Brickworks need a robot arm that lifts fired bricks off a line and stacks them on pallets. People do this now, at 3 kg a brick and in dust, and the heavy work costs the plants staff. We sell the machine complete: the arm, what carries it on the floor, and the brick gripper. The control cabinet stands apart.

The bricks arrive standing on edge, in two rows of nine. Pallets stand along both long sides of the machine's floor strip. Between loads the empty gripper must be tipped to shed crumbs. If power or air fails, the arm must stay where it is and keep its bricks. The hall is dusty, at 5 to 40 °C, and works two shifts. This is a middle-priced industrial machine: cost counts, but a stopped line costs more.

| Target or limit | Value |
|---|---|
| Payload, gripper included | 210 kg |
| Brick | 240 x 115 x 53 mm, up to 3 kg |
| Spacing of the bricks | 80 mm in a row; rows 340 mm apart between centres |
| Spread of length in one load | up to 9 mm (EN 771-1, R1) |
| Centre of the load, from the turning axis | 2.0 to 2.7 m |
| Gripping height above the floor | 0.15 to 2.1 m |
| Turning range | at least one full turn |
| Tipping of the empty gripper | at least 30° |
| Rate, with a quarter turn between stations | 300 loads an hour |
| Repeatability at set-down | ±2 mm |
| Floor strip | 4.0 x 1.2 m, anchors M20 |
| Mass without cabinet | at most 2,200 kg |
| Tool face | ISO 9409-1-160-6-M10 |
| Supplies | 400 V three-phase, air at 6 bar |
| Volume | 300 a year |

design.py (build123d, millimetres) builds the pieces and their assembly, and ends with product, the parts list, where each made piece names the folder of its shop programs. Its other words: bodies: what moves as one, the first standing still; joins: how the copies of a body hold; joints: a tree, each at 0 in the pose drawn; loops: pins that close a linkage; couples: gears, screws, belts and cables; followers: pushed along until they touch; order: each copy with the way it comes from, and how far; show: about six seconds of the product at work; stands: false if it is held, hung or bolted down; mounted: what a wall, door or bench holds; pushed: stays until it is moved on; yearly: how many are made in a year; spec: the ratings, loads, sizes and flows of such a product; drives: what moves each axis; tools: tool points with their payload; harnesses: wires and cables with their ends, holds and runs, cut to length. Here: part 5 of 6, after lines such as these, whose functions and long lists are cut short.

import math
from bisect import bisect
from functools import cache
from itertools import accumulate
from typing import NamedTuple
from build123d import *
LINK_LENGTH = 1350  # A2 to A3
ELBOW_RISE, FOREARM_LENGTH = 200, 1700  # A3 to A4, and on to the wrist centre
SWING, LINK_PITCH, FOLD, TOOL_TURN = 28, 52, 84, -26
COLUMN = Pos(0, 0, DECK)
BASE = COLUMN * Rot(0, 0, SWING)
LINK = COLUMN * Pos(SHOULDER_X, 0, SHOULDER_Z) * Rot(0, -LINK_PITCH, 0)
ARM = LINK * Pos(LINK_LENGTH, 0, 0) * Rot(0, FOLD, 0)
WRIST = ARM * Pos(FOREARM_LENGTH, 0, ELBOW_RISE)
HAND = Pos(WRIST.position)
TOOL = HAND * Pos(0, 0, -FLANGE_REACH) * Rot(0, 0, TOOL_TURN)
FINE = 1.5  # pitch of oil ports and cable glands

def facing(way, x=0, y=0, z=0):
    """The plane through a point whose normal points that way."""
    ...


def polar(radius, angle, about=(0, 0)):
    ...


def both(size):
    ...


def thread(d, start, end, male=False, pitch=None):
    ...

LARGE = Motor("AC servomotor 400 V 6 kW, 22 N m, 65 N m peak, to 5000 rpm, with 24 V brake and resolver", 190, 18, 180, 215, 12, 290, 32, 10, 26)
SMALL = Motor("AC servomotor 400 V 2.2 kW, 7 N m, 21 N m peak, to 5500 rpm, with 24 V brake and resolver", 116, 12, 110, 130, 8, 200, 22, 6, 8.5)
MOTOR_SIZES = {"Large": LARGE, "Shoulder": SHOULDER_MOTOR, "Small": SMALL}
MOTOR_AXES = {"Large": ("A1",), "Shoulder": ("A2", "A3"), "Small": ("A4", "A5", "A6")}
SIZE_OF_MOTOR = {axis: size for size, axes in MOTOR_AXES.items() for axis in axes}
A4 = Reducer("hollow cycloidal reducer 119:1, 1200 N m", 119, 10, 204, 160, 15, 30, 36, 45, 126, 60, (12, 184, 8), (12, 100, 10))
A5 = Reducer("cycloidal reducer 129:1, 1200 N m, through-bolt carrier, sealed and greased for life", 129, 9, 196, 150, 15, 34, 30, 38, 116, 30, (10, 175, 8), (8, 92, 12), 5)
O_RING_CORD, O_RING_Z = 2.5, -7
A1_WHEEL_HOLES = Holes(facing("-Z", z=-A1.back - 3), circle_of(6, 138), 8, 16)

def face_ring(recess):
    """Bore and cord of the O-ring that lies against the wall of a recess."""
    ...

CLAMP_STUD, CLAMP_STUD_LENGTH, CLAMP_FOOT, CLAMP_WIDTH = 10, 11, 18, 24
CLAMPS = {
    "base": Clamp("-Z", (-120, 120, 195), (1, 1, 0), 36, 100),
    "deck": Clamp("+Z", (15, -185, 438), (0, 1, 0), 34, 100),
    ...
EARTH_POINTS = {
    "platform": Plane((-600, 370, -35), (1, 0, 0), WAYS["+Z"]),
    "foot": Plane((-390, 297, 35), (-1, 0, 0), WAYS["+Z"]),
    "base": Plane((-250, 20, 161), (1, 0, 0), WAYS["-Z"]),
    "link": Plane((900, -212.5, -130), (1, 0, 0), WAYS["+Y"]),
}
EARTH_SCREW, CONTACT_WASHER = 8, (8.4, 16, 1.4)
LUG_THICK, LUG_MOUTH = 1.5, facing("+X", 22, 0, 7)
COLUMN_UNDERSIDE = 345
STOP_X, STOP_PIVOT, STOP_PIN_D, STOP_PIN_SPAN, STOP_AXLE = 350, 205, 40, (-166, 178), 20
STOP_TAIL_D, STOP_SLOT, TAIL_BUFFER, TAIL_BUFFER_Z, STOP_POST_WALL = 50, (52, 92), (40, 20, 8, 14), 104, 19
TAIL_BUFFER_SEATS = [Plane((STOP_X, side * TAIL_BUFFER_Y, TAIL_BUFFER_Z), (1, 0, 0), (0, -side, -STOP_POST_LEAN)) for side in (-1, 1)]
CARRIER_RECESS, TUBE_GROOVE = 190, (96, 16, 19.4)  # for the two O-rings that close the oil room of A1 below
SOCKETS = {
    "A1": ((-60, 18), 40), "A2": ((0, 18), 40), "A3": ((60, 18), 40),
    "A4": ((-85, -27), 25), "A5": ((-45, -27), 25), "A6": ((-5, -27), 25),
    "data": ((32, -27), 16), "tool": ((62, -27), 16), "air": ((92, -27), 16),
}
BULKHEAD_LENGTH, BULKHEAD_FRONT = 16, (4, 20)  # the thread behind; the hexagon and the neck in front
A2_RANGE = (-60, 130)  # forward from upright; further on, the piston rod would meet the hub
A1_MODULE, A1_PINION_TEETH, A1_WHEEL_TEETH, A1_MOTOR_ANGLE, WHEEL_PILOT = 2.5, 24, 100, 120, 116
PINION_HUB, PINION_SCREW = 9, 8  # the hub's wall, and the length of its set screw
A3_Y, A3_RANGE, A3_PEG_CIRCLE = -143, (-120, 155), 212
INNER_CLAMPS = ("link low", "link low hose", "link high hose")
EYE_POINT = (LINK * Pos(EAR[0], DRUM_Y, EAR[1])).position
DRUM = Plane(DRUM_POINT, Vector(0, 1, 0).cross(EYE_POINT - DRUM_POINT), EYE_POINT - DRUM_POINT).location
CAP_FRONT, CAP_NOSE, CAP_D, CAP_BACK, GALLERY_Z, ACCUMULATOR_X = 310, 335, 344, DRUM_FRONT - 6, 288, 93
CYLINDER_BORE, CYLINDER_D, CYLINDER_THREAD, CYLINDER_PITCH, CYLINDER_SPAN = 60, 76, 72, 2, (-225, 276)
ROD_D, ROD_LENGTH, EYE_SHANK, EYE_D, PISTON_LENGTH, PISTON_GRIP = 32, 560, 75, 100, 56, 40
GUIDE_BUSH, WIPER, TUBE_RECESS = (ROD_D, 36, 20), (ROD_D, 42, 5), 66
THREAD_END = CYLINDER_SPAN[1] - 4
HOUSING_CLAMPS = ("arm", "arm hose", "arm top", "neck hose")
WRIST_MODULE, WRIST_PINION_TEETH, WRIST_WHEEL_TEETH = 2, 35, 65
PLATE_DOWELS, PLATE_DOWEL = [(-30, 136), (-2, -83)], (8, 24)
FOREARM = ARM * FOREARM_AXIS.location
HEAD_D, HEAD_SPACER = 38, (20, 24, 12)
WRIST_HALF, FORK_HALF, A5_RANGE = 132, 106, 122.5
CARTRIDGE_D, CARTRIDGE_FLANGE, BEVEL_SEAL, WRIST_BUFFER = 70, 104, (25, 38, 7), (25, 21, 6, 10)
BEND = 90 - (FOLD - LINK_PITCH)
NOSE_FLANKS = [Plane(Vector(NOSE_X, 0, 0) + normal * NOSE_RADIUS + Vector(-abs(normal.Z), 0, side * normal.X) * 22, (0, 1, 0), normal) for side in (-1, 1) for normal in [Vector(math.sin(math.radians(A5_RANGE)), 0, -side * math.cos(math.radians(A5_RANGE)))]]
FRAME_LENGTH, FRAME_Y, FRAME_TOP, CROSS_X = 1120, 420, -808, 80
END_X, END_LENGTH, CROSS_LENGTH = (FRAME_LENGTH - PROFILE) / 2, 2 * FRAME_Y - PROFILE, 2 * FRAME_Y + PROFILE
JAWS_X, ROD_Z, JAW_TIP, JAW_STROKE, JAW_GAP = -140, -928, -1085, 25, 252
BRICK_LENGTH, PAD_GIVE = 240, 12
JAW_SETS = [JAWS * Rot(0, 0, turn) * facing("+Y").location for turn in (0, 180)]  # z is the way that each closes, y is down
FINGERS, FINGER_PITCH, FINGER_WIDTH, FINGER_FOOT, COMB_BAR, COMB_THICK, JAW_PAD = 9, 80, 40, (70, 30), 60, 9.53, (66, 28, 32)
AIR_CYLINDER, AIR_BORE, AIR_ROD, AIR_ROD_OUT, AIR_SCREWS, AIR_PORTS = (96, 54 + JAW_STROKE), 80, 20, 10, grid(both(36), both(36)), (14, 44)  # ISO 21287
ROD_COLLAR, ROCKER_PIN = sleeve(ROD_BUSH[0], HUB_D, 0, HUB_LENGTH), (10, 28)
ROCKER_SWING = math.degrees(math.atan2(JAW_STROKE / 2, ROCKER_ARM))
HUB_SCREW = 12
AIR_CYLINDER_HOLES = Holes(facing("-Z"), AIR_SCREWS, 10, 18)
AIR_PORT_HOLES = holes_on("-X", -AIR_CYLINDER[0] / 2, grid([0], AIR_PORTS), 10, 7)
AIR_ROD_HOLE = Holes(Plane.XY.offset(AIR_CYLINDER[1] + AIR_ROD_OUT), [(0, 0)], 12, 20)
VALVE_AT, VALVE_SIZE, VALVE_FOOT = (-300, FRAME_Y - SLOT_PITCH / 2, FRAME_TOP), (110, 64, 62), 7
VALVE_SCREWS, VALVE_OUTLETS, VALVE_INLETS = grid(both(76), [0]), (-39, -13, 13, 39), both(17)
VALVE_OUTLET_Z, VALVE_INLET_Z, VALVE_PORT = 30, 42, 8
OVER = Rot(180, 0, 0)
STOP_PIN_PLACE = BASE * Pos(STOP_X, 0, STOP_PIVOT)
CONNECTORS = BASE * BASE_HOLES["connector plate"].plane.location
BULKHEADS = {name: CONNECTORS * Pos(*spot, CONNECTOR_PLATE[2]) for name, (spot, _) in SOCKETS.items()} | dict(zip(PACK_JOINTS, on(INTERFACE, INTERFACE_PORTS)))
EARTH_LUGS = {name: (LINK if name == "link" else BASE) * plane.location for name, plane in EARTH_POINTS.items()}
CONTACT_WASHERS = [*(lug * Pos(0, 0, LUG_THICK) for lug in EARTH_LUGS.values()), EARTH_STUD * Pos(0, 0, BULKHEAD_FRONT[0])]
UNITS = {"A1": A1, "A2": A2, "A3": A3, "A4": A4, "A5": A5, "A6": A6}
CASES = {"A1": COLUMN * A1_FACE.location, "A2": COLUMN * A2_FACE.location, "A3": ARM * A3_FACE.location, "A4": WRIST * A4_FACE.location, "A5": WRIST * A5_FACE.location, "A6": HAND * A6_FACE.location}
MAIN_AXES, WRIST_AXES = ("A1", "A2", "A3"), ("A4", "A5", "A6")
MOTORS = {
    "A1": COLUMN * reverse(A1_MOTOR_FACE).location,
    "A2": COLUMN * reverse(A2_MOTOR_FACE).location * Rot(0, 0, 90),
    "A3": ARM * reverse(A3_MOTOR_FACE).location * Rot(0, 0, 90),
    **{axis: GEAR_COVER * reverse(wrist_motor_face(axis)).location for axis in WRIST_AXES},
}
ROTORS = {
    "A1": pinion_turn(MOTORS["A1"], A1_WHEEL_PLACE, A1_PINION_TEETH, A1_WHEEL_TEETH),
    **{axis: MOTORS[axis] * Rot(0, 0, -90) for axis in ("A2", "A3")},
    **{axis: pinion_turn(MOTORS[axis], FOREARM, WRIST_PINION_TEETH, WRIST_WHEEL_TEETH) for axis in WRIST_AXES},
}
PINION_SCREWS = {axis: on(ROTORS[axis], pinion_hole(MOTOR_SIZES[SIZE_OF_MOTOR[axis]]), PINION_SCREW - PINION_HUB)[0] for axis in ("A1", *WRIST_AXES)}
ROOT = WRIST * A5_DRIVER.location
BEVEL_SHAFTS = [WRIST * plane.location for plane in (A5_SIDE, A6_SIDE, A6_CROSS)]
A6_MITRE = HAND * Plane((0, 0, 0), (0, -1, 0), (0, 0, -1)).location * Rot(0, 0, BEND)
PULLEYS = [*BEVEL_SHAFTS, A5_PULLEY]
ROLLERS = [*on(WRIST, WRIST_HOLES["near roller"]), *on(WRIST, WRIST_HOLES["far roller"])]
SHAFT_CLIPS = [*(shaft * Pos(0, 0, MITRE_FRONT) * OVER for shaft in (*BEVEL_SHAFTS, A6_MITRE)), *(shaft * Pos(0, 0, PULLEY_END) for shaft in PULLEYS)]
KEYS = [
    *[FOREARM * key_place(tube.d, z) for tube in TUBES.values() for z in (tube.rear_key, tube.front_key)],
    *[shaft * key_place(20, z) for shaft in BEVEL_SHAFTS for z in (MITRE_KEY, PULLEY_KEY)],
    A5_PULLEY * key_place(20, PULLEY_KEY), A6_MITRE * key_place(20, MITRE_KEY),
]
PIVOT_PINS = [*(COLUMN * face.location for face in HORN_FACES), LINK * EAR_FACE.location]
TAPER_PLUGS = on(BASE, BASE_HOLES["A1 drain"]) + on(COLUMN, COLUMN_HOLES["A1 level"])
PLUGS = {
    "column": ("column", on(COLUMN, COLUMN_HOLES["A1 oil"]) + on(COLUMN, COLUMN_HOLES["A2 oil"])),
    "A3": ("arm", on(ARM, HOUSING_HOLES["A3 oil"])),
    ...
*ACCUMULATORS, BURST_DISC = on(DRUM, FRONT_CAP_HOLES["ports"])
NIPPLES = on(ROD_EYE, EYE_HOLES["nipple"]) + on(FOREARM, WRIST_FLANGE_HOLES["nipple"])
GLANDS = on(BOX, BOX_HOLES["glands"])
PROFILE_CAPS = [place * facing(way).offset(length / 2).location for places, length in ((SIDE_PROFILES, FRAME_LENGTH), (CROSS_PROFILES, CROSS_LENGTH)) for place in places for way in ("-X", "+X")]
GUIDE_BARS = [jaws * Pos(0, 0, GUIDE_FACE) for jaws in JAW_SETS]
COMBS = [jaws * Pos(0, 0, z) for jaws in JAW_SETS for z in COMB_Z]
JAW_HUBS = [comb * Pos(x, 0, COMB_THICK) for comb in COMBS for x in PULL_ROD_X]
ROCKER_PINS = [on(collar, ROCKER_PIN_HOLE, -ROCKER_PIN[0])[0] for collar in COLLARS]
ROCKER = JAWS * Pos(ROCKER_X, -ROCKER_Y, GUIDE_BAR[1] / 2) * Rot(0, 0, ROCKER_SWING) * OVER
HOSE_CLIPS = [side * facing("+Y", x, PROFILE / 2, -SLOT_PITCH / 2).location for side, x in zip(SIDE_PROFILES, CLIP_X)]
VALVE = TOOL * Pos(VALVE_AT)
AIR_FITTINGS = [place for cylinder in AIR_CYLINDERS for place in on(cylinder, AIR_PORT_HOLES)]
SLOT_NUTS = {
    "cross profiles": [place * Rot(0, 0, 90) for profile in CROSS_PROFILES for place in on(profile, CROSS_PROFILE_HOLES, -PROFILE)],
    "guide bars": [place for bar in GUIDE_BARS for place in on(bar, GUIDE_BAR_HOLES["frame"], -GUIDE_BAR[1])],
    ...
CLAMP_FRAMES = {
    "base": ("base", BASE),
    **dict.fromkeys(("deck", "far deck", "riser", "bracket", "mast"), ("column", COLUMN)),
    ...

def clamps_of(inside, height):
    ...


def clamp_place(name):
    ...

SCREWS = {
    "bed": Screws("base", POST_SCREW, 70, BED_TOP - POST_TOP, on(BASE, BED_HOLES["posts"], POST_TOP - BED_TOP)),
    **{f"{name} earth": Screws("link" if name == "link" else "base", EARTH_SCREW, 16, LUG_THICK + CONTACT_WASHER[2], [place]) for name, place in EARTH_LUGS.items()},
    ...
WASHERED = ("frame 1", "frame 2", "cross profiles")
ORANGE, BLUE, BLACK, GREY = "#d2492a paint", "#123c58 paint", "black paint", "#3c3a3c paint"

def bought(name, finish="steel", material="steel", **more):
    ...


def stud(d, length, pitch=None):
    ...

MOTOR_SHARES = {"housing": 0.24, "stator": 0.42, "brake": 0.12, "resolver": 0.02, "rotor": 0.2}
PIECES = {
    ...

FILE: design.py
    "Mitre gear": bought("hardened mitre gear, module 2.5, 25 teeth, bore 20 with keyway"),
    "Hollow mitre gear": bought("hardened mitre gear, module 2.5, 25 teeth, bore 30 with keyway"),
    "Key": bought("parallel key DIN 6885-3 A 6 x 4 x 18"),
    "Base dowel": {"bought": "ISO2338 20x50"},
    "Flat-sided dowel": bought("flat-sided locating pin 20 x 50, hardened"),
    "Plate dowel": {"bought": "ISO2338 {}x{}".format(*PLATE_DOWEL)},
    "Rocker pin": {"bought": "ISO2338 {}x{}".format(*ROCKER_PIN)},
    "Stop axle": bought(f"hardened dowel pin ISO 8734 A {STOP_AXLE} m6 x 80, set with retaining compound"),
    "Tool dowel": {"bought": "ISO2338 10x30"},
    "Base washer": {"bought": "ISO7089 M24"},
    "Base bolt": {"bought": "ISO4017 M24x65"},
    "Nut M8": {"bought": "ISO4032 M8"},
    "Set screw": {"bought": f"ISO4026 M8x{HUB_SCREW}"},
    "Pinion screw": {"bought": f"ISO4026 M8x{PINION_SCREW}"},
    "Washer": {"bought": "ISO7089 M8"},
    "Lock nut": bought("thin hexagon nut M10, 5 high", threads=[thread(10, (0, 0, 0), (0, 0, 5))]),
    "Rod stud": bought("stud DIN 976 M20 x 60, 10.9", threads=[thread(20, (0, 0, 0), (0, 0, 60), True)]),
    **{f"{name} O-ring": {"bought": "ORING {}x{}".format(*face_ring(d))} for name, d in (("Base", CARRIER_RECESS), ("Cylinder", TUBE_RECESS), ("Main motor", LARGE.pilot), ("Wrist motor", SMALL.pilot))},
    "Cable tube O-ring": {"bought": f"ORING {TUBE_GROOVE[0]}x{O_RING_CORD}"},
    "Piston O-ring": {"bought": f"ORING {ROD_D}x{O_RING_CORD}"},
    "Bearing spacer": bought("spacer sleeve {} x {} x {}, hardened and ground".format(*HEAD_SPACER)),
    "Link washer": bought("large washer ISO7093 M12, 37 x 3", ORANGE),
    "Screw plug": bought("screw plug DIN908 M18x1.5, steel, hexagon socket 8, with sealing ring", threads=stud(18, 12, FINE)),
    "Taper plug": bought("taper screw plug DIN 906 M18x1.5, steel, hexagon socket 8", "blackened steel", threads=stud(18, 10, FINE)),
    "Motor socket": bought("panel socket M40, 6 pins, 630 V 70 A, shell on the earth pin", "nickel", "brass", grams=220, threads=stud(40, 16, FINE)),
    "Wrist motor socket": bought("panel socket M23, 6 pins, 630 V 28 A, shell on the earth pin, rear thread M25", "nickel", "brass", grams=90, threads=stud(25, 16, FINE)),
    "Signal socket": bought("panel socket M17, 8 pins, 60 V 3 A, rear thread M16", "nickel", "brass", grams=40, threads=stud(16, 16, FINE)),
    "Air coupling": bought("bulkhead air coupling M16x1.5 for 8 mm tube, 10 bar", "brass", "brass", threads=stud(16, 16, FINE)),
    "Earth stud": bought("earth stud M8", "brass", "brass", threads=[*stud(EARTH_SCREW, BULKHEAD_LENGTH), thread(EARTH_SCREW, (0, 0, BULKHEAD_FRONT[0]), (0, 0, sum(BULKHEAD_FRONT)), True)]),
    "Earth lug": bought("crimp ring lug M8 for 6 to 10 mm2, tinned copper", "tin", "copper"),
    "Contact washer": bought("toothed contact washer M8, {} x {} x {}".format(*CONTACT_WASHER), "zinc steel", "spring steel"),
    **{f"Panel nut M{d}": bought(f"panel nut M{d}x1.5", "nickel", "brass", threads=[thread(d, (0, 0, 0), (0, 0, height), pitch=FINE)]) for d, height in ((40, 5), (25, 4), (16, 4))},
    "Cable gland": bought("EMC screw gland M16 for 6.8 mm screened cable, IP68", "nickel", "brass", threads=stud(16, 8, FINE)),
    "Rod seal": bought("hydraulic rod seal 32 x 42 x 7, polyurethane u-cup, 400 bar", "blue", "polyurethane 93 shore a", grams=3.91),
    "Piston seal": bought("hydraulic piston seal 60, polyurethane, 400 bar", "blue plastic", "rubber"),
    "Accumulator": bought("piston accumulator 1.5 litres, 350 bar, nitrogen at 132 bar, with sealing ring", BLACK, grams=9300, threads=stud(18, 12, FINE)),
    "Pressure gauge": bought("back-entry pressure gauge 50, 0 to 400 bar, M10, with sealing ring", grams=120, threads=stud(10, 10)),
    "Burst disc": bought("bursting disc plug M18x1.5, 330 bar, with sealing ring", threads=stud(18, 12, FINE)),
    "Breather": bought("breather filter M16x1.5, porous sintered bronze, 40 micron", "bronze", "bronze", threads=stud(16, 10, FINE)),
    "Band clamp": bought("worm-drive hose clip 200 to 220, band 20 x 0.8, stainless", "stainless steel", "stainless steel", flexible=True),
    "Filling coupling": bought("hydraulic test coupling M10, 630 bar, with check valve, cap and sealing ring", threads=stud(10, 10)),
    "Wiper": bought("metal-cased rod wiper 32 x 42 x 5", "black rubber", "rubber"),
    "Wrist buffer": bought("rubber buffer {} x {}, stud M{} x {}".format(*WRIST_BUFFER), "black rubber", "rubber", threads=stud(*WRIST_BUFFER[2:])),
    "Tail buffer": bought("polyurethane stop buffer {} x {}, stud M{} x {}".format(*TAIL_BUFFER), "black rubber", "rubber", threads=stud(*TAIL_BUFFER[2:])),
    "Slot nut": bought("T-slot nut for profile, slot 8, M8, steel", threads=[thread(8, (0, 0, -1), (0, 0, -10))]),
    "Hose clip": bought("snap-in clip for profile, slot 8, for two 6 mm hoses and a sensor lead", "black plastic", "PA6"),
    "Profile cap": bought("end cap for profile 80 x 80", "light grey plastic", "PA6"),
    "Air cylinder": bought(f"compact air cylinder {AIR_BORE} x {JAW_STROKE}, inside thread M12, with reed switch", "aluminium", "aluminium", grams=1200, threads=AIR_CYLINDER_HOLES.threads() + AIR_PORT_HOLES.threads()),
    "Air piston": bought(f"compact air cylinder {AIR_BORE} x {JAW_STROKE}, inside thread M12, with reed switch", grams=450, threads=AIR_ROD_HOLE.threads()),
    "Air fitting": bought("push-in pneumatic fitting M10, 6 mm tube, straight, 10 bar", "nickel", "brass", threads=stud(10, 6)),
    "Valve": bought("5/2 solenoid valve block 24 V 2 W, 10 bar, with check valves, pressure switch and two M8 sensor sockets", "aluminium", "aluminium", grams=900),
}
TAPPED = {
    **{f"{axis} reducer carrier": unit.output_holes.threads() for axis, unit in UNITS.items() if unit is not A5},
    "A1 reducer input": A1_WHEEL_HOLES.threads(),
    **{name: [thread(CYLINDER_THREAD, (0, 0, CAP_BACK), (0, 0, THREAD_END), name == "Cylinder tube", CYLINDER_PITCH)] for name in ("Cylinder tube", "Front cap")},
}

# ---------------------------------------------------------------- what moves as one


def copies(name, *numbers):
    return [f"{name}-{k}" for k in numbers or [1]]


def first(name, count, skip=0):
    return copies(name, *range(skip + 1, skip + count + 1))


def singles(*names):
    return [f"{name}-1" for name in names]


def screws(name):
    """The copies of one group of screws."""
    group, earlier = SCREWS[name], list(SCREWS.values())[: list(SCREWS).index(name)]
    return first(f"Screw M{group.d}x{group.length}", len(group.mouths), sum(len(other.mouths) for other in earlier if (other.d, other.length) == (group.d, group.length)))


def slot_nuts(name):
    return first("Slot nut", len(SLOT_NUTS[name]), sum(len(places) for places in list(SLOT_NUTS.values())[: list(SLOT_NUTS).index(name)]))


def plugs(name):
    return first("Screw plug", len(PLUGS[name][1]), sum(len(places) for _, places in list(PLUGS.values())[: list(PLUGS).index(name)]))


def clamp_copy(name):
    clamp = CLAMPS[name]
    return f"Hose clamp {clamp.bore}x{clamp.height}-{clamps_of(clamp.bore, clamp.height).index(name) + 1}"


def earth_parts(name):
    return [f"{part}-{list(EARTH_POINTS).index(name) + 1}" for part in ("Earth lug", "Contact washer")]


def motor_part(axis, part):
    size = SIZE_OF_MOTOR[axis]
    return f"{size} motor {part}-{MOTOR_AXES[size].index(axis) + 1}"


def motor_ring(axis):
    return f"Main motor O-ring-{MAIN_AXES.index(axis) + 1}" if axis in MAIN_AXES else f"Wrist motor O-ring-{WRIST_AXES.index(axis) + 1}"


def pinion_parts(axis):
    return [f"{axis} pinion-1", f"Pinion screw-{list(PINION_SCREWS).index(axis) + 1}"]


def washers(name):
    return first("Washer", len(SCREWS[name].mouths), sum(len(SCREWS[other].mouths) for other in WASHERED[: WASHERED.index(name)]))


def motor_frames(*axes):
    return [motor_part(axis, part) for axis in axes for part in MOTOR_SHARES if part != "rotor"] + [motor_ring(axis) for axis in axes]


def reducer_cases(*axes):
    return [f"{axis} {part}" for axis in axes for part in ("reducer case-1", "main bearing-1", "main bearing-2", "reducer seal-1", "O-ring-1")]


def bevel_shaft(k):
    """A bevel shaft with its inner rings, keys, pulley and circlips."""
    return [f"Bevel shaft-{k}", *first("Inner ring 6004", 2, 2 * k - 2), *first("Key", 2, 2 * k + 4), f"Pulley-{k}", *copies("Circlip 20", k, k + 4)]


def jaw_set(k):
    counts = {"Air piston": 1, "Jaw comb": 2, "Comb rib": 2, "Pull rod": 2, "Jaw hub": 4, "Set screw": 4, "Jaw pad": 2 * FINGERS, "Rod collar": 1, "Rocker pin": 1}
    return [*(copy for name, count in counts.items() for copy in first(name, count, (k - 1) * count)), f"Set screw-{len(JAW_HUBS) + k}"]


MEMBERS = {
    "base": singles("Base", "A1 reducer carrier"),
    "stop pin": singles("Stop pin"),
    "column": [
        *singles("Column", "Cable tube seal", "Bracket plate", "Bracket arm", "Board box", "Resolver board", "Box gasket", "Box lid"), "Taper plug-2",
        *reducer_cases("A1", "A2"), *motor_frames("A1", "A2"), *first("Stop buffer", 2), *first("Stop stud", 2), *first("Pivot pin", 2), *first("Inner ring 5008", 2), *first("Cable gland", len(GLANDS)),
    ],
    "A1 input": singles("A1 reducer input", "A1 wheel"),
    "link": [*singles("Link arm", "Shoulder peg", "Elbow peg", "A2 reducer carrier", "A3 reducer carrier"), "Pivot pin-3", "Inner ring 5008-3", "Circlip 40-1", *first("Link washer", 4), *earth_parts("link")],
    "drum": [
        *singles("Drum", "Rear cap", "Breather", "Front cap", "Cylinder tube", "Cylinder O-ring", "Rod seal", "Guide bush", "Wiper", "Pressure gauge", "Filling coupling", "Burst disc"),
        *first("Accumulator", 2), *singles("Accumulator saddle", "Band clamp"), *first("Outer ring 5008", 2),
    ],
    "piston rod": [*singles("Piston rod", "Piston", "Piston seal", "Piston O-ring", "Rod stud", "Rod eye", "Circlip 68", "Grease nipple"), *first("Piston guide ring", 2), "Outer ring 5008-3"],
    "arm": [
        *singles("Arm housing", "Motor plate", "Centring ring", "Arm extension", "Wrist flange", "A4 reducer carrier"), *first("A4 tube seal", 2), *first("Plate dowel", 2),
        *reducer_cases("A3"), *motor_frames("A3", *WRIST_AXES), *copies("Stop buffer", 3, 4), *copies("Stop stud", 3, 4), "Outer ring 6806-2", "Outer ring 6914-2",
        "Grease nipple-2", "Interface angle-1", "Signal socket-3", "Air coupling-2", *copies("Panel nut M16", 4, 5),
    ],
    **{f"{axis} rotor": [motor_part(axis, "rotor"), *(pinion_parts(axis) if axis in PINION_SCREWS else singles(f"{axis} reducer input"))] for axis in UNITS},
    "A4 tube": [*singles("A4 tube", "A4 wheel", "A4 reducer input", "Outer ring 6908"), "Inner ring 6914-2", "A5 tube seal-2", *first("Key", 2)],
    "wrist": [
        *singles("Wrist body", "Root cartridge", "A5 tube seal", "A5 belt", "A6 belt", "Inner ring 6914", "A4 reducer cover"), *reducer_cases("A4", "A5"), *first("Wrist cover", 2), *first("Wrist buffer", 2),
        *first("Side cartridge", 3), *first("Tension roller", 2), *first("Outer ring 6004", 6), *first("Outer ring 6006", 2), *first("Bevel shaft seal", 3), "A5 reducer seal-2", "Gauge hole plug-1",
    ],
    "A5 wheel": ["A5 wheel-1", "Inner ring 6908-1", "Outer ring 6806-1"],
    "A5 tube": [*singles("A5 tube", "A5 rear tube", "Needle bearing", "A6 tube seal", "Hollow mitre gear", "Tube head", "Shrink ring"), *first("Inner ring 6006", 2), *first("Outer ring 6804", 2), *copies("Key", 3, 4)],
    "A5 side shaft": [*bevel_shaft(1), "Mitre gear-1"],
    "A5 input": ["A5 reducer input-1", "Pulley-4", "Key-13", "Circlip 20-8"],
    "swing": [*singles("Swing housing", "A5 reducer carrier", "A5 input seal", "Outer ring 6914", "Swing seal", "Bearing retainer", "Hose tongue", "Lock nut"), *reducer_cases("A6"), "Outer ring 6004-7"],
    "A6 wheel": ["A6 wheel-1", *first("Inner ring 6806", 2)],
    "A6 tube": [*singles("A6 tube", "Bearing spacer"), "Mitre gear-5", *first("Tube plug", 2), *first("Inner ring 6804", 2), *copies("Key", 5, 6)],
    "A6 side shaft": [*bevel_shaft(2), "Mitre gear-2"],
    "A6 cross shaft": bevel_shaft(3),
    "A6 cross gear": ["Mitre gear-3"],
    "A6 input": ["A6 reducer input-1", "Mitre gear-4", "Gear spacer-1", "Inner ring 6004-7", "Key-14", "Circlip 20-4"],
    "tool": [
        *singles("Tool flange", "A6 reducer carrier", "Tube flange", "Tool dowel", "Tool tube", "Adapter plate", "Valve", "Rocker pivot"), *(nut for name in SLOT_NUTS for nut in slot_nuts(name)),
        *(copy for name in ("Side profile", "End profile", "Cross profile", "Guide bar", "Air cylinder", "Hose clip") for copy in first(name, 2)), *first("Profile cap", 8), *first("Rod bush", 8), *first("Air fitting", 4),
        *(washer for name in WASHERED for washer in washers(name)),
    ],
    "jaws 1": jaw_set(1),
    "jaws 2": jaw_set(2),
    "rocker": singles("Rocker"),
}
BODIES = {
    name: [
        *members, *(copy for group in SCREWS if SCREWS[group].body == name for copy in screws(group)), *(copy for group in PLUGS if PLUGS[group][0] == name for copy in plugs(group)),
        *(clamp_copy(clamp) for clamp in CLAMPS if CLAMP_FRAMES[clamp][0] == name),
    ]
    for name, members in MEMBERS.items()
}


def joined(how, *pairs):
    return [[a, b, how] for a, b in pairs]


JOINS = [
    *joined("weld", *((f"Cross beam-{k}", f"Beam-{side}") for k in range(1, 5) for side in (1, 2))),
    *joined("weld", *((f"{name}-{k}", f"Beam-{2 - k % 2}") for name in ("Leg", "Beam cap", "Bed post") for k in range(1, 5))),
    *joined("weld", *zip(first("Foot plate", 4), first("Leg", 4)), singles("Conduit pipe", "Beam"), singles("Pipe post", "Beam"), singles("Conduit pipe", "Pipe post")),
    *joined("weld", singles("Tube flange", "Tool tube"), singles("Tool tube", "Adapter plate"), *((f"Jaw hub-{k + 1}", f"Jaw comb-{k // 2 + 1}") for k in range(8))),
    *joined("weld", *zip(first("Comb rib", 4), first("Jaw comb", 4))),
    *joined("glue", *((f"Jaw pad-{k + 1}", f"Jaw comb-{k // FINGERS + 1}") for k in range(4 * FINGERS))),
    # The dowels are m6 in H7 and go in with retaining compound
    *joined("press", singles("Base dowel", "Bed plate"), singles("Flat-sided dowel", "Bed plate"), singles("Stop axle", "Base"), singles("Tool dowel", "Tube flange")),
    *joined("press", *((dowel, "Arm housing-1") for dowel in first("Plate dowel", 2)), *zip(first("Rocker pin", 2), first("Rod collar", 2))),
    # These seals are oversize and are drawn as fitted; the oil's pressure keeps the rod seal on its shoulder
    *joined("press", singles("Cable tube seal", "Column"), *zip(first("A4 tube seal", 2), singles("Wrist flange", "Arm housing")), singles("Rod seal", "Front cap")),
    *joined("press", *zip(first("Bevel shaft seal", 3), first("Side cartridge", 3)), singles("Swing seal", "Swing housing")),
    *joined("press", singles("Gauge hole plug", "Wrist body")),
    *joined("press", *zip(first("A5 tube seal", 2), singles("Root cartridge", "A4 reducer input")), singles("A6 tube seal", "Tube head")),
    *joined("clamp", *(("Band clamp-1", held) for held in (*first("Accumulator", 2), "Accumulator saddle-1"))),
    *joined("glue", *zip(first("Stop buffer", 4), first("Stop stud", 4))),
    *joined("press", singles("Guide bush", "Front cap"), singles("Wiper", "Front cap")),
    *joined("press", singles("Shoulder peg", "Link arm"), singles("Elbow peg", "Link arm"), *zip(first("Stop stud", 4), singles("Column", "Column", "Arm housing", "Arm housing"))),
    *joined("press", *zip(first("Outer ring 5008", 3), singles("Drum", "Drum", "Rod eye")), *zip(first("Inner ring 5008", 3), first("Pivot pin", 3))),
    # Wheels, mitre gears and pulleys are driven by their keys; they lie between shoulders and circlips, or have a drive fit.
    *joined("press", singles("A4 tube", "A4 reducer input"), singles("Tube head", "A5 tube"), singles("Shrink ring", "A5 tube")),
    *joined("press", singles("A5 tube", "A5 rear tube"), singles("Needle bearing", "A5 rear tube"), *((plug, "A6 tube-1") for plug in first("Tube plug", 2))),
    *joined("press", *zip(copies("Mitre gear", 1, 2, 4, 5), ("Bevel shaft-1", "Bevel shaft-2", "A6 reducer input-1", "A6 tube-1")), singles("Hollow mitre gear", "A5 tube")),
    *joined("press", *zip(first("Pulley", 4), (*first("Bevel shaft", 3), "A5 reducer input-1"))),
    *joined("press", *((f"{ring} ring 6004-{k + 1}", f"{seat_in}-{k // 2 + 1}") for ring, seat_in in (("Inner", "Bevel shaft"), ("Outer", "Side cartridge")) for k in range(6))),
    *joined("press", ("Inner ring 6004-7", "A6 reducer input-1"), ("Outer ring 6004-7", "Swing housing-1")),
    *joined("press", *((f"{ring} ring 6804-{k}", seat_in) for ring, seat_in in (("Inner", "A6 tube-1"), ("Outer", "Tube head-1")) for k in (1, 2))),
    *joined("press", *((f"{ring} ring 6006-{k}", seat_in) for ring, seat_in in (("Inner", "A5 tube-1"), ("Outer", "Root cartridge-1")) for k in (1, 2))),
    *joined("press", *zip(first("Inner ring 6806", 2), singles("A6 wheel", "A6 wheel")), *zip(first("Outer ring 6806", 2), singles("A5 wheel", "Motor plate"))),
    *joined("press", singles("Inner ring 6908", "A5 wheel"), singles("Outer ring 6908", "A4 wheel")),
    *joined("press", ("Inner ring 6914-2", "A4 wheel-1"), *zip(first("Outer ring 6914", 2), singles("Swing housing", "Arm housing"))),
    *joined("press", *((f"Rod bush-{k + 1}", f"Guide bar-{k // 4 + 1}") for k in range(8))),
    *joined("snap", *zip(first("Hose clip", 2), first("Side profile", 2))),
    *joined("press", *((f"Profile cap-{k + 1}", (first("Side profile", 2) + first("Cross profile", 2))[k // 2]) for k in range(8))),
]

# ---------------------------------------------------------------- joints and drives


def point(frame, *local):
    return list((frame * Pos(*local)).position)


def way(frame, x=0, y=0, z=1):
    return list((frame * Pos(x, y, z)).position - frame.position)


def hinge(name, parent, moves, frame, travel=None):
    """A hinge about a frame's z axis."""
    return {"name": name, "type": "hinge", "on": parent, "moves": moves, "at": list(frame.position), "axis": way(frame), **({"range": list(travel)} if travel else {})}


def wrist_hinge(name, *words):
    """The controller holds the other axes still while this one runs."""
    return {**hinge(name, *words), "after": {other: 0 for other in UNITS if other != name}}


def shaft_hinge(name, parent, frame):
    return hinge(name, parent, name, frame)


ALONG_Y = facing("+Y").location
A1_RANGE, ROLL_RANGE, STOP_PIN_SWING = 185, 350, 29
JOINTS = [
    hinge("A1", "base", "column", COLUMN * Pos(0, 0, COLUMN_UNDERSIDE), (end + SWING for end in both(A1_RANGE))),
    hinge("A2", "column", "link", CASES["A2"] * OVER, (end - 90 + LINK_PITCH for end in A2_RANGE)),
    hinge("A3", "link", "arm", CASES["A3"] * OVER, (end - FOLD for end in A3_RANGE)),
    wrist_hinge("A4", "arm", "wrist", CASES["A4"] * OVER, both(ROLL_RANGE)),
    wrist_hinge("A5", "wrist", "swing", WRIST * ALONG_Y, (end - BEND for end in both(A5_RANGE))),
    wrist_hinge("A6", "swing", "tool", CASES["A6"], (end + TOOL_TURN for end in both(ROLL_RANGE))),
    *({**hinge(f"jaws {k}", "tool", f"jaws {k}", bar, (0, JAW_STROKE)), "type": "slide"} for k, bar in enumerate(GUIDE_BARS, 1)),
    hinge("rocker", "tool", "rocker", ROCKER, (0, round(2 * ROCKER_SWING, 1))),
    hinge("stop pin", "base", "stop pin", STOP_PIN_PLACE * facing("+X").location, both(STOP_PIN_SWING)),
    hinge("drum", "column", "drum", DRUM * ALONG_Y, (-8, 40)),
    {**hinge("piston rod", "drum", "piston rod", DRUM, (-58, 354)), "type": "slide"},
    *(shaft_hinge(f"{axis} rotor", "column" if axis in ("A1", "A2") else "arm", ROTORS[axis]) for axis in UNITS),
    shaft_hinge("A1 input", "column", CASES["A1"]),
    *(shaft_hinge(name, "arm", FOREARM) for name in ("A4 tube", "A5 wheel", "A6 wheel")),
    *(shaft_hinge(name, "wrist", ROOT) for name in ("A5 tube", "A6 tube")),
    *(shaft_hinge(name, "wrist", place) for name, place in zip(("A5 side shaft", "A6 side shaft", "A6 cross shaft", "A5 input"), PULLEYS)),
    shaft_hinge("A6 cross gear", "swing", BEVEL_SHAFTS[2]),
    shaft_hinge("A6 input", "swing", A6_MITRE),
]
# The rod eye closes the counterbalance's loop, and the rocker's slots that of the jaws. Three keys carry a drive past A4 or A5, so the wrist's axes are coupled.
LOOPS = [
    {"between": ["piston rod", "link"], "at": list(EYE_POINT), "axis": [0, 1, 0]},
    *({"between": ["rocker", f"jaws {k}"], "type": "slot", "at": point(pin, 0, 0, ROCKER_PIN[1] - 3), "axis": way(pin), "along": way(ROCKER, 1, 0, 0)} for k, pin in enumerate(ROCKER_PINS, 1)),
    *({"between": pair, "at": list(KEYS[key].position), "axis": way(KEYS[key])} for key, pair in ((10, ["A6 cross gear", "A6 cross shaft"]), (2, ["A5 wheel", "A5 tube"]), (4, ["A6 wheel", "A6 tube"]))),
]


def couple(follows, drive, between, **how):
    return {"follows": follows, "drive": drive, "between": between, **how}


INPUTS = {"A1": "A1 input", "A2": "A2 rotor", "A3": "A3 rotor", "A4": "A4 tube", "A5": "A5 input", "A6": "A6 input"}
COUPLES = [
    *(couple(INPUTS[axis], axis, singles(f"{axis} reducer input", "A4 reducer cover" if unit is A4 else f"{axis} reducer carrier"), ratio=unit.ratio, unit=True) for axis, unit in UNITS.items()),
    couple("A1 rotor", "A1 input", singles("A1 pinion", "A1 wheel"), ratio=-A1_WHEEL_TEETH / A1_PINION_TEETH),
    couple("A5 side shaft", "A5 input", copies("Pulley", 1, 4), belt="A5 belt-1"),
    couple("A5 tube", "A5 side shaft", singles("Hollow mitre gear", "Mitre gear"), ratio=-1),
    couple("A6 cross gear", "A6 input", copies("Mitre gear", 3, 4), ratio=-1),
    couple("A6 side shaft", "A6 cross shaft", copies("Pulley", 2, 3), belt="A6 belt-1"),
    couple("A6 tube", "A6 side shaft", copies("Mitre gear", 5, 2), ratio=-1),
    *(couple(f"{axis} rotor", drive, singles(f"{axis} pinion", f"{axis} wheel"), ratio=-WRIST_WHEEL_TEETH / WRIST_PINION_TEETH) for axis, drive in zip(WRIST_AXES, ("A4 tube", "A5 wheel", "A6 wheel"))),
]
# Rated and peak torque in N m, and speed in degrees a second; the reducers bear 2.5 times their rating at the peak.
# Stretched out with 210 kg, gripper included, the arm asks about 14,000 of A2, and the counterbalance takes 8,200 of that.
# A3 then carries about 5,800; at 80% efficiency its motor gives 7,250. The gripper is carried level: with its bricks it asks
# 1,930 of A4 or A5 for each g sideways, so a loaded move is kept under 0.6 g.
RATINGS = {"A1": (3900, 9800, 105), "A2": (7600, 19000, 101), "A3": (6000, 15000, 107), "A4": (1200, 3000, 136), "A5": (1200, 3000, 129), "A6": (800, 2000, 206)}
COUPLED = {"A5": {"with": "A4"}, "A6": {"with": "A5"}}  # the motor of A6 turns with A4 as well
DRIVES = [
    *({"joint": axis, "by": [motor_part(axis, "stator"), motor_part(axis, "rotor")], "rated": rated, "peak": peak, "speed": speed, "brake": True, **COUPLED.get(axis, {})} for axis, (rated, peak, speed) in RATINGS.items()),
    # One valve feeds both cylinders and the rocker ties their jaws, so they are one axis; the second cylinder adds the same force.
    {"joint": "jaws 1", "by": singles("Air cylinder", "Air piston"), "rated": 2870, "peak": 3010, "speed": 100},
]

# ---------------------------------------------------------------- order of assembly

UP, DOWN, NEAR, FAR = (facing(name).location for name in ("+Z", "-Z", "-Y", "+Y"))
AHEAD, BEHIND = FOREARM, FOREARM * OVER


def put(what, frame=None, travel=150):
    """A step whose copies come in along a frame's z axis."""
    return {"put": [what] if isinstance(what, str) else list(what), **({"from": way(frame), "travel": travel} if frame else {})}


def built(name, steps, frame, travel):
    """A group that is built aside, and the step that fits it."""
    return [{"group": name, "steps": steps}, put(f"@{name}", frame, travel)]


def screw_in(*names):
    return [put(screws(name), SCREWS[name].mouths[0], SCREWS[name].length + 2) for name in names]


def screw_in_beside(name):
    """Screws between two flanges, which are brought in from both sides of the tube."""
    group, axis = SCREWS[name], sum((mouth.position for mouth in SCREWS[name].mouths), Vector()) / len(SCREWS[name].mouths)
    halves = {side: [copy for copy, mouth in zip(screws(name), group.mouths) if side * (mouth.position - axis).Y > 0] for side in (-1, 1)}
    return [{"put": half, "path": [way(group.mouths[0], z=group.length + 2), [0, 150 * side, 0]]} for side, half in halves.items()]


def inner_clamp(name, lift, along_link):
    return {"put": [clamp_copy(name)], "path": [[0, -lift, 0], way(LINK, along_link, 0, 0), [0, -200, 0]]}


def each(names, places, travel):
    return [put(name, place, travel) for name, place in zip(names, places)]


def fit_clamps(*names):
    return [put(clamp_copy(name), clamp_place(name), CLAMP_STUD_LENGTH + 2) for name in names]


def fit_earths(*names):
    return [step for name in names for step in (*(put(part, EARTH_LUGS[name], 20) for part in earth_parts(name)), *screw_in(f"{name} earth"))]


def fit_key(k):
    return put(f"Key-{k}", KEYS[k - 1] * facing("+X").location, 10)


def fit_plugs(name):
    return each(plugs(name), PLUGS[name][1], 30)


def fit_clip(k):
    return put(f"Circlip 20-{k}", SHAFT_CLIPS[k - 1], 10)


def bearing(number, k=1):
    return [f"Inner ring {number}-{k}", f"Outer ring {number}-{k}"]


def reducer(axis, *more, travel=200):
    """A reducer with its O-ring goes into its seat."""
    *parts, o_ring = {"A4": ["A4 reducer cover-1"], "A5": ["A5 reducer seal-2", "A5 input seal-1"]}.get(axis, []) + reducer_cases(axis)
    return built(f"{axis} reducer", [put(parts + singles(f"{axis} reducer carrier", f"{axis} reducer input")), put(o_ring, CASES[axis] * OVER, 300), *more], CASES[axis], travel)


def motor(axis):
    parts = [motor_part(axis, part) for part in MOTOR_SHARES]
    behind = MOTORS[axis] * OVER
    fitting = built(f"{axis} motor", [put(parts), *each(pinion_parts(axis), (MOTORS[axis], PINION_SCREWS[axis]), 100)], behind, 150) if axis in PINION_SCREWS else [put(parts, behind)]
    return [put(motor_ring(axis), behind, 50), *fitting, *screw_in(f"{axis} motor")]


def fit_stops(*numbers):
    return [put(copies(name, *numbers), NEAR, 100) for name in ("Stop stud", "Stop buffer")]


def screw_in_washers(*names):
    return [step for name in names for step in (put(washers(name), SCREWS[name].mouths[0], 20), *screw_in(name))]


def cartridge(k, name):
    outward, inward = BEVEL_SHAFTS[k - 1], BEVEL_SHAFTS[k - 1] * OVER
    shaft = built(f"{name} shaft", [put(f"Bevel shaft-{k}"), put(bearing(6004, 2 * k), outward)], outward, 150)
    steps = [
        put(f"Side cartridge-{k}"), put(f"Bevel shaft seal-{k}", outward), *shaft, put(bearing(6004, 2 * k - 1), inward),
        fit_key(2 * k + 5), fit_key(2 * k + 6), put(f"Mitre gear-{k}", inward), fit_clip(k),
    ]
    return [*built(name, steps, outward, 150), *screw_in(name), put(f"Pulley-{k}", outward), fit_clip(k + 4)]


def comb(k):
    steps = [put(f"Jaw comb-{k}"), put(f"Comb rib-{k}", COMBS[k - 1]), put(first("Jaw hub", 2, 2 * k - 2), COMBS[k - 1]), put(first("Jaw pad", FINGERS, FINGERS * (k - 1)), COMBS[k - 1])]
    return built(f"comb {k}", steps, JAW_SETS[0], 800)


def guide_bar(k):
    bar = GUIDE_BARS[k - 1]
    return [put(f"Guide bar-{k}"), put(first("Rod bush", 4, 4 * k - 4), bar), put([f"Air cylinder-{k}", f"Air piston-{k}"], bar), *screw_in(f"cylinder {k}"), put(first("Air fitting", 2, 2 * k - 2), AIR_FITTINGS[2 * k - 1], 20)]


def collar(k):
    return built(f"collar {k}", [put(f"Rod collar-{k}"), put(f"Rocker pin-{k}", UP)], JAW_SETS[1], 150)


PLATFORM_STEPS = [
    put(first("Foot plate", 4)), put(first("Leg", 4), UP), put(first("Beam", 2), UP), put(first("Bed post", 4), UP, 250), put(first("Cross beam", 4), UP, 250), put(first("Beam cap", 4), UP, 250),
    put("Pipe post-1", UP), put("Conduit pipe-1", UP), put(first("Bed shim", 4), UP), put("Bed plate-1", UP, 100), *screw_in("bed"), put(singles("Base dowel", "Flat-sided dowel"), UP),
]

COLUMN_STEPS = [put("Column-1"), put("Cable tube seal-1", DOWN), *reducer("A1", put("A1 wheel-1", UP), *screw_in("A1 wheel")), *screw_in("A1 case")]
CONNECTOR_STEPS = [
    put("Connector plate-1"), put([*first("Motor socket", 3), *first("Wrist motor socket", 3), *first("Signal socket", 2), "Air coupling-1"], CONNECTORS),
    *(put(first(f"Panel nut M{d}", 3), CONNECTORS * OVER) for d in (40, 25, 16)),
]
INTERFACE_STEPS = [put("Interface angle-1", FAR), *screw_in("interface"), put(["Signal socket-3", "Air coupling-2"], AHEAD, 30), put(copies("Panel nut M16", 4, 5), BEHIND, 30)]
BASE_STEPS = [
    put("Base-1"), *each(first("Tail buffer", 2), [BASE * plane.location for plane in TAIL_BUFFER_SEATS], 20), put("Taper plug-1", TAPER_PLUGS[0], 30),
    put("Stop pin-1", UP, 250), put("Stop axle-1", BASE * facing("+X").location), put("Base O-ring-1", UP), *built("column", COLUMN_STEPS, UP, 200), *screw_in("A1 carrier"),
    *built("cable tube", [put("Cable tube-1"), put("Cable tube O-ring-1", UP, 250)], DOWN, 450), *screw_in("cable tube"), *fit_clamps("base"), *built("connector plate", CONNECTOR_STEPS, CONNECTORS, 50), *screw_in("connector plate"),
    *fit_earths("base", "foot"), *(put(part, UP, 30) for part in ("Earth stud-1", f"Contact washer-{len(CONTACT_WASHERS)}", "Nut M8-1")),
]
LINK_STEPS = [
    put("Link arm-1"), put(singles("Shoulder peg", "Elbow peg"), FAR), *map(inner_clamp, INNER_CLAMPS, (45, 45, 35), (-300, -300, 220)), *fit_clamps("link back"),
    put(first("Link washer", 4), NEAR), *screw_in("link fittings"), *fit_earths("link"),
]
PISTON_STEPS = [put("Piston-1"), put(singles("Piston seal", "Piston O-ring"), DRUM), put(first("Piston guide ring", 2), DRUM), put("Piston rod-1", DRUM), *screw_in("piston")]
CYLINDER_STEPS = [
    put("Front cap-1"), put("Guide bush-1", DRUM), put("Wiper-1", DRUM), put("Rod seal-1", DRUM * OVER),
    *built("cylinder tube", [put("Cylinder tube-1"), put("Cylinder O-ring-1", DRUM)], DRUM * OVER, 60),
    *built("piston rod", PISTON_STEPS, DRUM * OVER, 700),
    put("Rod stud-1", DRUM), *built("rod eye", [put("Rod eye-1"), put(bearing(5008, 3), NEAR), put("Circlip 68-1", NEAR, 20), put("Grease nipple-1", NIPPLES[0], 20)], DRUM, 60),
    put("Burst disc-1", BURST_DISC, 30), put(first("Accumulator", 2), DRUM * OVER, 30), put("Accumulator saddle-1", DRUM * OVER, 200), put("Band clamp-1", DRUM * OVER, 200),
    put(singles("Pressure gauge", "Filling coupling"), DRUM, 30), *fit_plugs("gallery"),
]
COUNTERBALANCE_STEPS = [
    put("Drum-1"), put(bearing(5008, 1), NEAR, 60), put(bearing(5008, 2), FAR, 60), *built("cylinder", CYLINDER_STEPS, DRUM, 550), *screw_in("front cap"),
    put("Rear cap-1", DRUM * OVER), *screw_in("rear cap"), put("Breather-1", DRUM * OVER, 30),
]
ARM_STEPS = [put("Arm housing-1"), *reducer("A3", travel=300), *screw_in("A3 case"), *fit_stops(3, 4), *motor("A3"), *fit_plugs("A3"), put(["A4 tube seal-2", *first("Plate dowel", 2)], BEHIND)]
A6_TUBE_STEPS = [
    put("A6 tube-1"), fit_key(6), put("Mitre gear-5", AHEAD), *(put(parts, BEHIND, 1500) for parts in (bearing(6804, 1), "Bearing spacer-1", bearing(6804, 2))),
]
TUBE_STEPS = [
    put("A5 tube-1"), put("Tube head-1", AHEAD), put("A6 tube seal-1", AHEAD), fit_key(4), put("Hollow mitre gear-1", BEHIND, 700),
    *built("root cartridge", [put("Root cartridge-1"), put("A5 tube seal-1", BEHIND), put(bearing(6006, 1), AHEAD), put(bearing(6006, 2), BEHIND)], BEHIND, 700), put("Shrink ring-1", BEHIND, 700),
    *built("A5 rear tube", [put("A5 rear tube-1"), put("Needle bearing-1", AHEAD)], BEHIND, 60),
    *built("A6 tube", A6_TUBE_STEPS, AHEAD, 1500), *each(first("Tube plug", 2), (BEHIND, AHEAD), 30),
]
GEAR_STEPS = [
    {"put": ["Key-1"], "path": [way(KEYS[0], 6, 0, 0), way(BEHIND, z=150)]}, *map(fit_key, (3, 5)),
    *built("A4 wheel", [put("A4 wheel-1"), put(bearing(6914, 2), AHEAD), put(bearing(6908), BEHIND)], BEHIND, 150),
    *built("A5 wheel", [put("A5 wheel-1"), put(bearing(6806, 1), BEHIND)], BEHIND, 150), *built("A6 wheel", [put("A6 wheel-1"), put(bearing(6806, 2), BEHIND)], BEHIND, 150),
    put("Motor plate-1", BEHIND, 30), *screw_in("motor plate"), *fit_plugs("gear case"),
]
SWING_STEPS = [
    put("Swing housing-1"), *reducer("A6", put("Bearing retainer-1", UP), put(bearing(6004, 7), UP), put("Gear spacer-1", UP), fit_key(14)),
    *screw_in("A6 case"), put("Hose tongue-1", DOWN), *screw_in("tongue"),
    {"put": ["Mitre gear-4"], "path": [[0, 0, 32], [0, 150, 0]]}, fit_clip(4), put(bearing(6914), FAR), put("Swing seal-1", FAR), *fit_plugs("swing"),
    put("Tool flange-1", DOWN), *screw_in("A6 carrier"),
]
WRIST_STEPS = [
    put("Wrist body-1"), *each(first("Wrist buffer", 2), [WRIST * flank.location for flank in NOSE_FLANKS], 30), *built("drive tubes", TUBE_STEPS, BEHIND, 300), *screw_in("root cartridge"),
    *cartridge(1, "A5 side"), *cartridge(2, "A6 side"), *built("swing", SWING_STEPS, DOWN, 250), *cartridge(3, "A6 cross"),
    *reducer("A5"), *screw_in("A5 case", "A5 carrier"), fit_key(13), put("Pulley-4", NEAR), fit_clip(8), *fit_plugs("wrist"),
    put("A5 belt-1", NEAR), put("A6 belt-1", FAR), *each(first("Tension roller", 2), ROLLERS, 60), *screw_in("near roller", "far roller"),
    put("Gauge hole plug-1", FAR, 20), put("Wrist cover-1", NEAR), put("Wrist cover-2", FAR), *screw_in("near cover", "far cover"),
    *reducer("A4", put("A5 tube seal-2", AHEAD), travel=1400), *screw_in("A4 case"), put("Wrist flange-1", BEHIND, 1400), *screw_in("A4 carrier"),
    *built("A4 tube", [put("A4 tube-1"), fit_key(2)], BEHIND, 1400), put("A4 tube seal-1", BEHIND, 1400), put("Grease nipple-2", NIPPLES[1], 20),
]
JAW_STEPS = [
    comb(1)[0], put("@comb 1"), put(first("Pull rod", 4), JAW_SETS[0], 200), *comb(4), *comb(2), *comb(3), *collar(1), *collar(2),
    *built("near guide bar", guide_bar(1), JAW_SETS[1], 200), *built("far guide bar", guide_bar(2), JAW_SETS[0], 200), *screw_in("comb 1", "comb 2"), put(first("Set screw", 10), DOWN, 15),
]
LENGTHWISE, CROSSWISE = TOOL * facing("+X").location, TOOL * facing("+Y").location
GRIPPER_STEPS = [
    put("Side profile-1"), put(first("End profile", 2), UP), put("Side profile-2", UP), *screw_in_washers("frame 1", "frame 2"),
    put([nut for name in ("cross profiles", "guide bars", "valve", "rocker") for nut in slot_nuts(name)], LENGTHWISE, FRAME_LENGTH),
    put(first("Cross profile", 2), UP), put(slot_nuts("adapter"), CROSSWISE, CROSS_LENGTH), *screw_in_washers("cross profiles"),
    *each(first("Profile cap", 8), PROFILE_CAPS, 20), *each(first("Hose clip", 2), HOSE_CLIPS, 20),
    *built("rocker", [put("Rocker pivot-1"), put("Rocker-1", UP)], DOWN, 50), *screw_in("rocker"),
    *built("jaws", JAW_STEPS, DOWN, 100), *screw_in("guide bars"), put("Valve-1", UP), *screw_in("valve"),
    *built("tool tube", [put("Adapter plate-1"), put("Tool tube-1", UP), put("Tube flange-1", UP), put("Tool dowel-1", UP)], UP, 100), *screw_in("adapter"), *fit_clamps("tool hose"),
]
# The counterbalance is pinned on empty and filled afterwards. A fitting cone leads each tube through its seals, with a filler in its keyseat.
# The flanges of the forearm, the motor plate, the cartridges, the A4 tube's end and the wrist covers are laid in liquid gasket, which is not drawn
ORDER = [
    *PLATFORM_STEPS, *built("base", BASE_STEPS, UP, 300), put(first("Base washer", 8), UP, 20), put(first("Base bolt", 8), UP, 70), *fit_earths("platform"), *motor("A1"),
    *reducer("A2", travel=250), *screw_in("A2 case"), *fit_stops(1, 2),
    *built("link", LINK_STEPS, NEAR, 200),
    *screw_in("A2 carrier"), *motor("A2"), *fit_plugs("column"), put("Taper plug-2", TAPER_PLUGS[1], 30), *fit_clamps("deck", "far deck"),
    *built("counterbalance", COUNTERBALANCE_STEPS, DRUM * facing("-X").location, 600), *each(first("Pivot pin", 3), PIVOT_PINS, 120), *screw_in("near pin", "far pin", "ear pin"), put("Circlip 40-1", FAR, 15),
    *built("arm", ARM_STEPS, FAR, 200), *screw_in("A3 carrier"), put("Centring ring-1", AHEAD), put("Arm extension-1", AHEAD), *screw_in_beside("neck"),
    *built("wrist", WRIST_STEPS, AHEAD, 1300), *screw_in_beside("wrist flange"),
    *GEAR_STEPS, *(step for axis in WRIST_AXES for step in motor(axis)),
    put("Bracket plate-1", NEAR), *screw_in("bracket"), put("Bracket arm-1", NEAR), *screw_in("bracket arm"), *INTERFACE_STEPS,
    *fit_clamps("riser", "bracket", "mast", *HOUSING_CLAMPS, "extension hose", "wrist hose", "swing hose"), put("Lock nut-1", UP, 20),
    put("Board box-1", FAR), *screw_in("box"), put(first("Cable gland", len(GLANDS)), GLANDS[0], 20), put("Resolver board-1", FAR), *screw_in("board"),
    *built("gripper", GRIPPER_STEPS, DOWN, 50), *screw_in_beside("tool"),
    put("Box gasket-1", FAR), put("Box lid-1", FAR), *screw_in("lid"), put("Cable cover-1", UP, 30), *screw_in("cable cover"),
]

# ---------------------------------------------------------------- a stacking cycle


def reach(swing, out, up, turn, roll=0):
    """The axes' values that move the level gripper from where it is drawn."""
    x, z = HAND.position.X + out - LINK.position.X, HAND.position.Z + up - LINK.position.Z
    span, forearm = math.hypot(x, z), math.hypot(FOREARM_LENGTH, ELBOW_RISE)
    pitch = math.degrees(math.atan2(z, x) + math.acos((LINK_LENGTH**2 + span**2 - forearm**2) / (2 * LINK_LENGTH * span)))
    fold = math.degrees(math.atan2(ELBOW_RISE, FOREARM_LENGTH) + math.acos((span**2 - LINK_LENGTH**2 - forearm**2) / (2 * LINK_LENGTH * forearm)))
    shoulder, elbow = round(LINK_PITCH - pitch, 1), round(fold - FOLD, 1)
    return {"A1": swing, "A2": shoulder, "A3": elbow, "A4": roll, "A5": round(-shoulder - elbow, 1), "A6": turn}


def grip(travel):
    return {"move": {"jaws 1": travel}, "seconds": 0.3}


SHOW = [
    {"move": reach(-8, 0, -500, 0), "seconds": 0.7}, grip((JAW_GAP - BRICK_LENGTH) / 2 + PAD_GIVE),
    {"move": reach(-8, -300, 450, 0), "seconds": 1.1},
    {"move": reach(-100, -700, 450, -90), "seconds": 2},
    {"move": reach(-100, -700, -800, -90), "seconds": 1.1}, grip(0),
    {"move": reach(-55, -200, 600, -45, 35), "seconds": 1.1},  # tilts the empty gripper to shed crumbs
    {"move": reach(0, 0, 0, 0), "seconds": 0.9},
]

# ---------------------------------------------------------------- wiring

# All rails come from the cabinet, which holds the amplifiers, brake outputs and stop circuit, through the base's sockets:
# - 400 V from one amplifier a motor, at 1.47 N m an ampere, and up to 2.8 times the rated current while speeding up;
# - protective earth to the stud in the base, and on by wires to the platform and the link arm; each motor's cable earths its
#   socket and its motor, and through their bare seats the connector plate, the column and the arm housing;
# - 24 V, 1 A for each brake, on a pair in its motor's cable;
# - 24 V, 0.3 A and the data link for the resolver board, which feeds and reads the six resolvers and winding sensors;
# - 24 V, 0.2 A for the gripper's valve and switches, and air at 6 bar.
BOARD_SOCKETS = ("A2", "A1", "A3", *WRIST_AXES, "data")  # from the top gland down
DATA_NETS = ("+24V", "GND", "RX_A", "RX_B", "TX_A", "TX_B", "+24V", "GND")
TOOL_NETS = ("TOOL_24V", "TOOL_0V", "GRIP", "RELEASE", "PRESSURE", "JAWS_1", "JAWS_2", "TOOL_EARTH")
COLOURS = ("white", "brown", "green", "yellow", "grey", "pink", "blue", "red")  # DIN 47100
ELBOW_AXES = ("A3", *WRIST_AXES)
EXCITERS = ("EXCITE1", "EXCITE2", "EXCITE3")  # each feeds two resolvers
MOTOR_CABLES = {"A1": (4, 11.9, 15), "A2": (6, 13.9, 25), "A3": (4, 11.9, 21), **dict.fromkeys(WRIST_AXES, (1.5, 8.5, 5))}  # mm2, diameter, amperes at the axis's rated torque


def resolver_nets(axis):
    return EXCITERS[BOARD_SOCKETS.index(axis) // 2], "GND", f"{axis}_SIN", "MID", f"{axis}_COS", "MID", f"{axis}_TEMP", "GND"


def signal_cable(start, end, nets):
    return {"kind": "8x0.25 screened robot cable, twisted pairs", "d": 6.8, "from": start, "to": end, "cores": [[net, str(pin), str(pin), colour, 0.2] for pin, (net, colour) in enumerate(zip(nets, COLOURS), 1)]}


def resolver_cable(axis):
    return signal_cable(f"{axis} board", f"{axis} resolver", resolver_nets(axis))


def motor_cable(axis):
    size, d, amps = MOTOR_CABLES[axis]
    cores = [("U", "brown", amps), ("V", "black", amps), ("PE", "green-yellow", 0), ("BRAKE", "red 0.5 mm2", 1), ("BRAKE_0V", "white 0.5 mm2", 1), ("W", "grey", amps)]
    pins = [[f"{axis}_{net}", str(pin), str(pin), colour, load] for pin, (net, colour, load) in enumerate(cores, 1)]
    return {"kind": f"4x{size}+2x0.5 screened robot cable", "d": d, "from": axis, "to": f"{axis} power", "cores": pins}


def air_hose(start, end, d):
    return {"kind": f"white PU hose {d}x{d - 2}", "d": d, "from": start, "to": end}


def end_on(copy, by, frame, **more):
    return {"on": copy, "by": by, "at": list(frame.position), "out": way(frame), **more}


def panel_end(name, copy, by, panel="Connector plate-1"):
    return {name: end_on(panel, by, BULKHEADS[name] * Pos(0, 0, -BULKHEAD_LENGTH) * OVER, drawn=copy, fitted_in_place=True, keyed="coded inserts")}


def earth_end(name, copy):
    return {f"{name} earth": end_on(copy, f"ring M{EARTH_SCREW}", EARTH_LUGS[name] * LUG_MOUTH.location, drawn=earth_parts(name)[0], row=way(EARTH_LUGS[name]))}


def earth_wire(start, end, size):
    return ["PE", f"{start} earth.1", f"{end} earth.1", f"{size} mm2 green-yellow flex"]


def motor_end(axis, kind):
    size = MOTOR_SIZES[SIZE_OF_MOTOR[axis]]
    side, by = {"power": (-1, f"M{size.plug} 6"), "resolver": (1, "M17 8")}[kind]
    mouth = facing("+Y", *size.socket(side))
    return {f"{axis} {kind}": end_on(motor_part(axis, "housing"), by, MOTORS[axis] * mouth.location, keyed="axis sleeves and lead lengths")}


def board_end(name):
    return {f"{name} board": {"board": "Resolver board-1", "ref": f"J{BOARD_SOCKETS.index(name) + 1}", "fitted_in_place": True, "keyed": "each reaches only the socket behind its gland"}}


def clamp_holds(names):
    return {name: {"by": clamp_copy(name), "at": point(clamp_place(name), 0, 0, CLAMPS[name].height), "along": way(clamp_place(name), 1, 0, 0)} for name in names}


def gland_hold(name):
    k = BOARD_SOCKETS.index(name)
    return {f"{name} gland": {"by": f"Cable gland-{k + 1}", "at": point(GLANDS[k], 0, 0, 10), "along": way(GLANDS[k])}}


def into_box(name):
    return [f"{name} gland", 58, f"{name} board"]


def breakout(frame, at, heading):
    return {"at": point(frame, *at), "along": way(frame, *heading)}


def led(frame, *spots):
    return [point(frame, *spot) for spot in spots]


def covered(cover, *via):
    return {"via": list(via), "cover": cover}


def merged(*tables):
    return {key: value for table in tables for key, value in table.items()}


VALVE_IN = [VALVE * facing("+X", VALVE_SIZE[0] / 2 + VALVE_PORT, y, VALVE_INLET_Z).location for y in VALVE_INLETS]
VALVE_OUT = [VALVE * facing("-Y", x, -VALVE_SIZE[1] / 2 - VALVE_PORT, VALVE_OUTLET_Z).location for x in VALVE_OUTLETS]
PACK_CLAMPS = ("neck hose", "extension hose", "wrist hose", "swing hose", "tool hose")


def round_a1(radius, height):
    """A loop hangs inside the hollow base, and swings round as A1 turns. The cables then twist by at most
    137 degrees a metre."""
    return led(BASE, *((*polar(radius, angle), height) for angle in (90, 45, 0, -45, -90)))


ARM_HARNESS = {
    "name": "Arm",
    "after": "@gripper",
    "ends": merged(
        *(panel_end(axis, f"{piece}-{k}", by) for piece, by, axes in (("Motor socket", "M40 6", MAIN_AXES), ("Wrist motor socket", "M23 6", WRIST_AXES)) for k, axis in enumerate(axes, 1)),
        panel_end("data", "Signal socket-1", "M17 8"), panel_end("tool", "Signal socket-2", "M17 8"), panel_end("air", "Air coupling-1", "fitting"),
        earth_end("base", "Base-1"), earth_end("link", "Link arm-1"),
        *(motor_end(axis, "power") for axis in UNITS), *(motor_end(axis, "resolver") for axis in ELBOW_AXES), *map(board_end, (*ELBOW_AXES, "data")),
        panel_end("pack plug", "Signal socket-3", "M17 8", "Interface angle-1"), panel_end("pack air", "Air coupling-2", "fitting", "Interface angle-1"),
    ),
    "holds": merged(
        clamp_holds(name for name in CLAMPS if name not in PACK_CLAMPS),
        *map(gland_hold, (*ELBOW_AXES, "data")),
        {"box": breakout(COLUMN, (200, 160, 560), (-1, -0.4, 0.4))},
        {"elbow": breakout(ARM, (-250, 20, -120), (-0.6, 0.2, 1))},
    ),
    "runs": [
        *([name, length, "base"] for name, length in zip(SOCKETS, (380, 355, 340, 395, 375, 355, 345, 340, 335))),
        ["base earth", 170, "base"],
        ["link back", 140, "link earth"],
        ["base", 1450, *round_a1(175, 60), *led(BASE, (-90, -110, 65), (-70, -10, 120), (-10, 18, 200)), *led(COLUMN, (0, 20, 300), (5, 22, 440), (45, 75, 520)), "far deck"],
        ["base", 1350, *round_a1(155, 110), *led(BASE, (-60, -110, 115), (-35, -45, 150), (0, -20, 210)), *led(COLUMN, (0, -15, 300), (0, -18, 440), (8, -70, 520)), "deck"],
        ["far deck", 490, *led(COLUMN, (95, 290, 550), (190, 350, 620), (170, 285, 690)), "A1 power"],
        ["far deck", 610, *led(COLUMN, (60, 330, 560), (-10, 440, 680), (30, 456, 790)), "A2 power"],
        ["far deck", 405, *led(COLUMN, (110, 275, 520), (200, 280, 460), (290, 225, 420)), *into_box("data")],
        covered("spiral", "deck", 485, *led(COLUMN, (25, -80, 560), (35, 40, 600), (80, 125, 600)), "box"),
        *(["box", length, *into_box(axis)] for axis, length in zip(ELBOW_AXES, (180, 190, 205, 220))),
        covered(
            "sleeve", "deck", 440, *led(COLUMN, (15, -330, 535), (28, -455, 590)), "riser", 750, *led(COLUMN, (120, -490, 830), (250, -440, 820)), *led(LINK, (20, -360, -90), (180, -325, -130)),
            "link low", 920, *led(LINK, (600, -320, -60), (790, -290, 20), (880, -208, 25), (950, -160, 40)), "link back",
            1250, *led(ARM, (170, -170, -360), (340, -160, -380), (460, -120, -280), (450, -60, -120), (320, -10, -80), (170, 0, -170)), "arm", 295, *led(ARM, (-140, 0, -200)), "elbow",
        ),
        *(["elbow", length, f"{axis} power"] for axis, length in zip(ELBOW_AXES, (505, 485, 570, 285))),
        *(["elbow", length, f"{axis} resolver"] for axis, length in zip(ELBOW_AXES, (525, 415, 500, 310))),
        covered(
            "conduit 23", "deck", 1010, *led(COLUMN, (0, -300, 545), (-100, -400, 560), (-300, -425, 655), (-505, -430, 770), (-560, -460, 900)), "mast",
            555, *led(COLUMN, (-220, -495, 850)), "bracket", 660, *led(COLUMN, (220, -480, 770)), *led(LINK, (30, -390, -40)), "link low hose", 880, *led(LINK, (700, -340, 60)), "link high hose",
            1080, *led(LINK, (1330, -310, 40)), *led(ARM, (130, -420, 150), (334, -430, 286), (345, -280, 375), (314, -140, 395)), "arm hose", 430, *led(ARM, (285, 130, 370), (290, 165, 240)), "pack air",
        ),
        covered("conduit 23", "elbow", 940, *led(ARM, (-285, -50, 20), (-260, -130, 140), (-186, -138, 255), (-100, -130, 345), (15, -100, 385), (120, -45, 372)), "arm top"),
        ["arm top", 305, *led(ARM, (280, 85, 300)), "pack plug"],
    ],
    "cables": [
        *map(motor_cable, UNITS), *map(resolver_cable, ELBOW_AXES), signal_cable("data", "data board", DATA_NETS), signal_cable("tool", "pack plug", TOOL_NETS), air_hose("air", "pack air", 8),
    ],
    "wires": [earth_wire("base", "link", 6)],
}
PLATFORM_BOND = {
    "name": "Platform bond",
    "ends": earth_end("foot", "Base-1") | earth_end("platform", "Beam-2"),
    "runs": [["foot earth", 230, *led(BASE, (-505, 335, 35)), "platform earth"]],
    "wires": [earth_wire("foot", "platform", 10)],
}
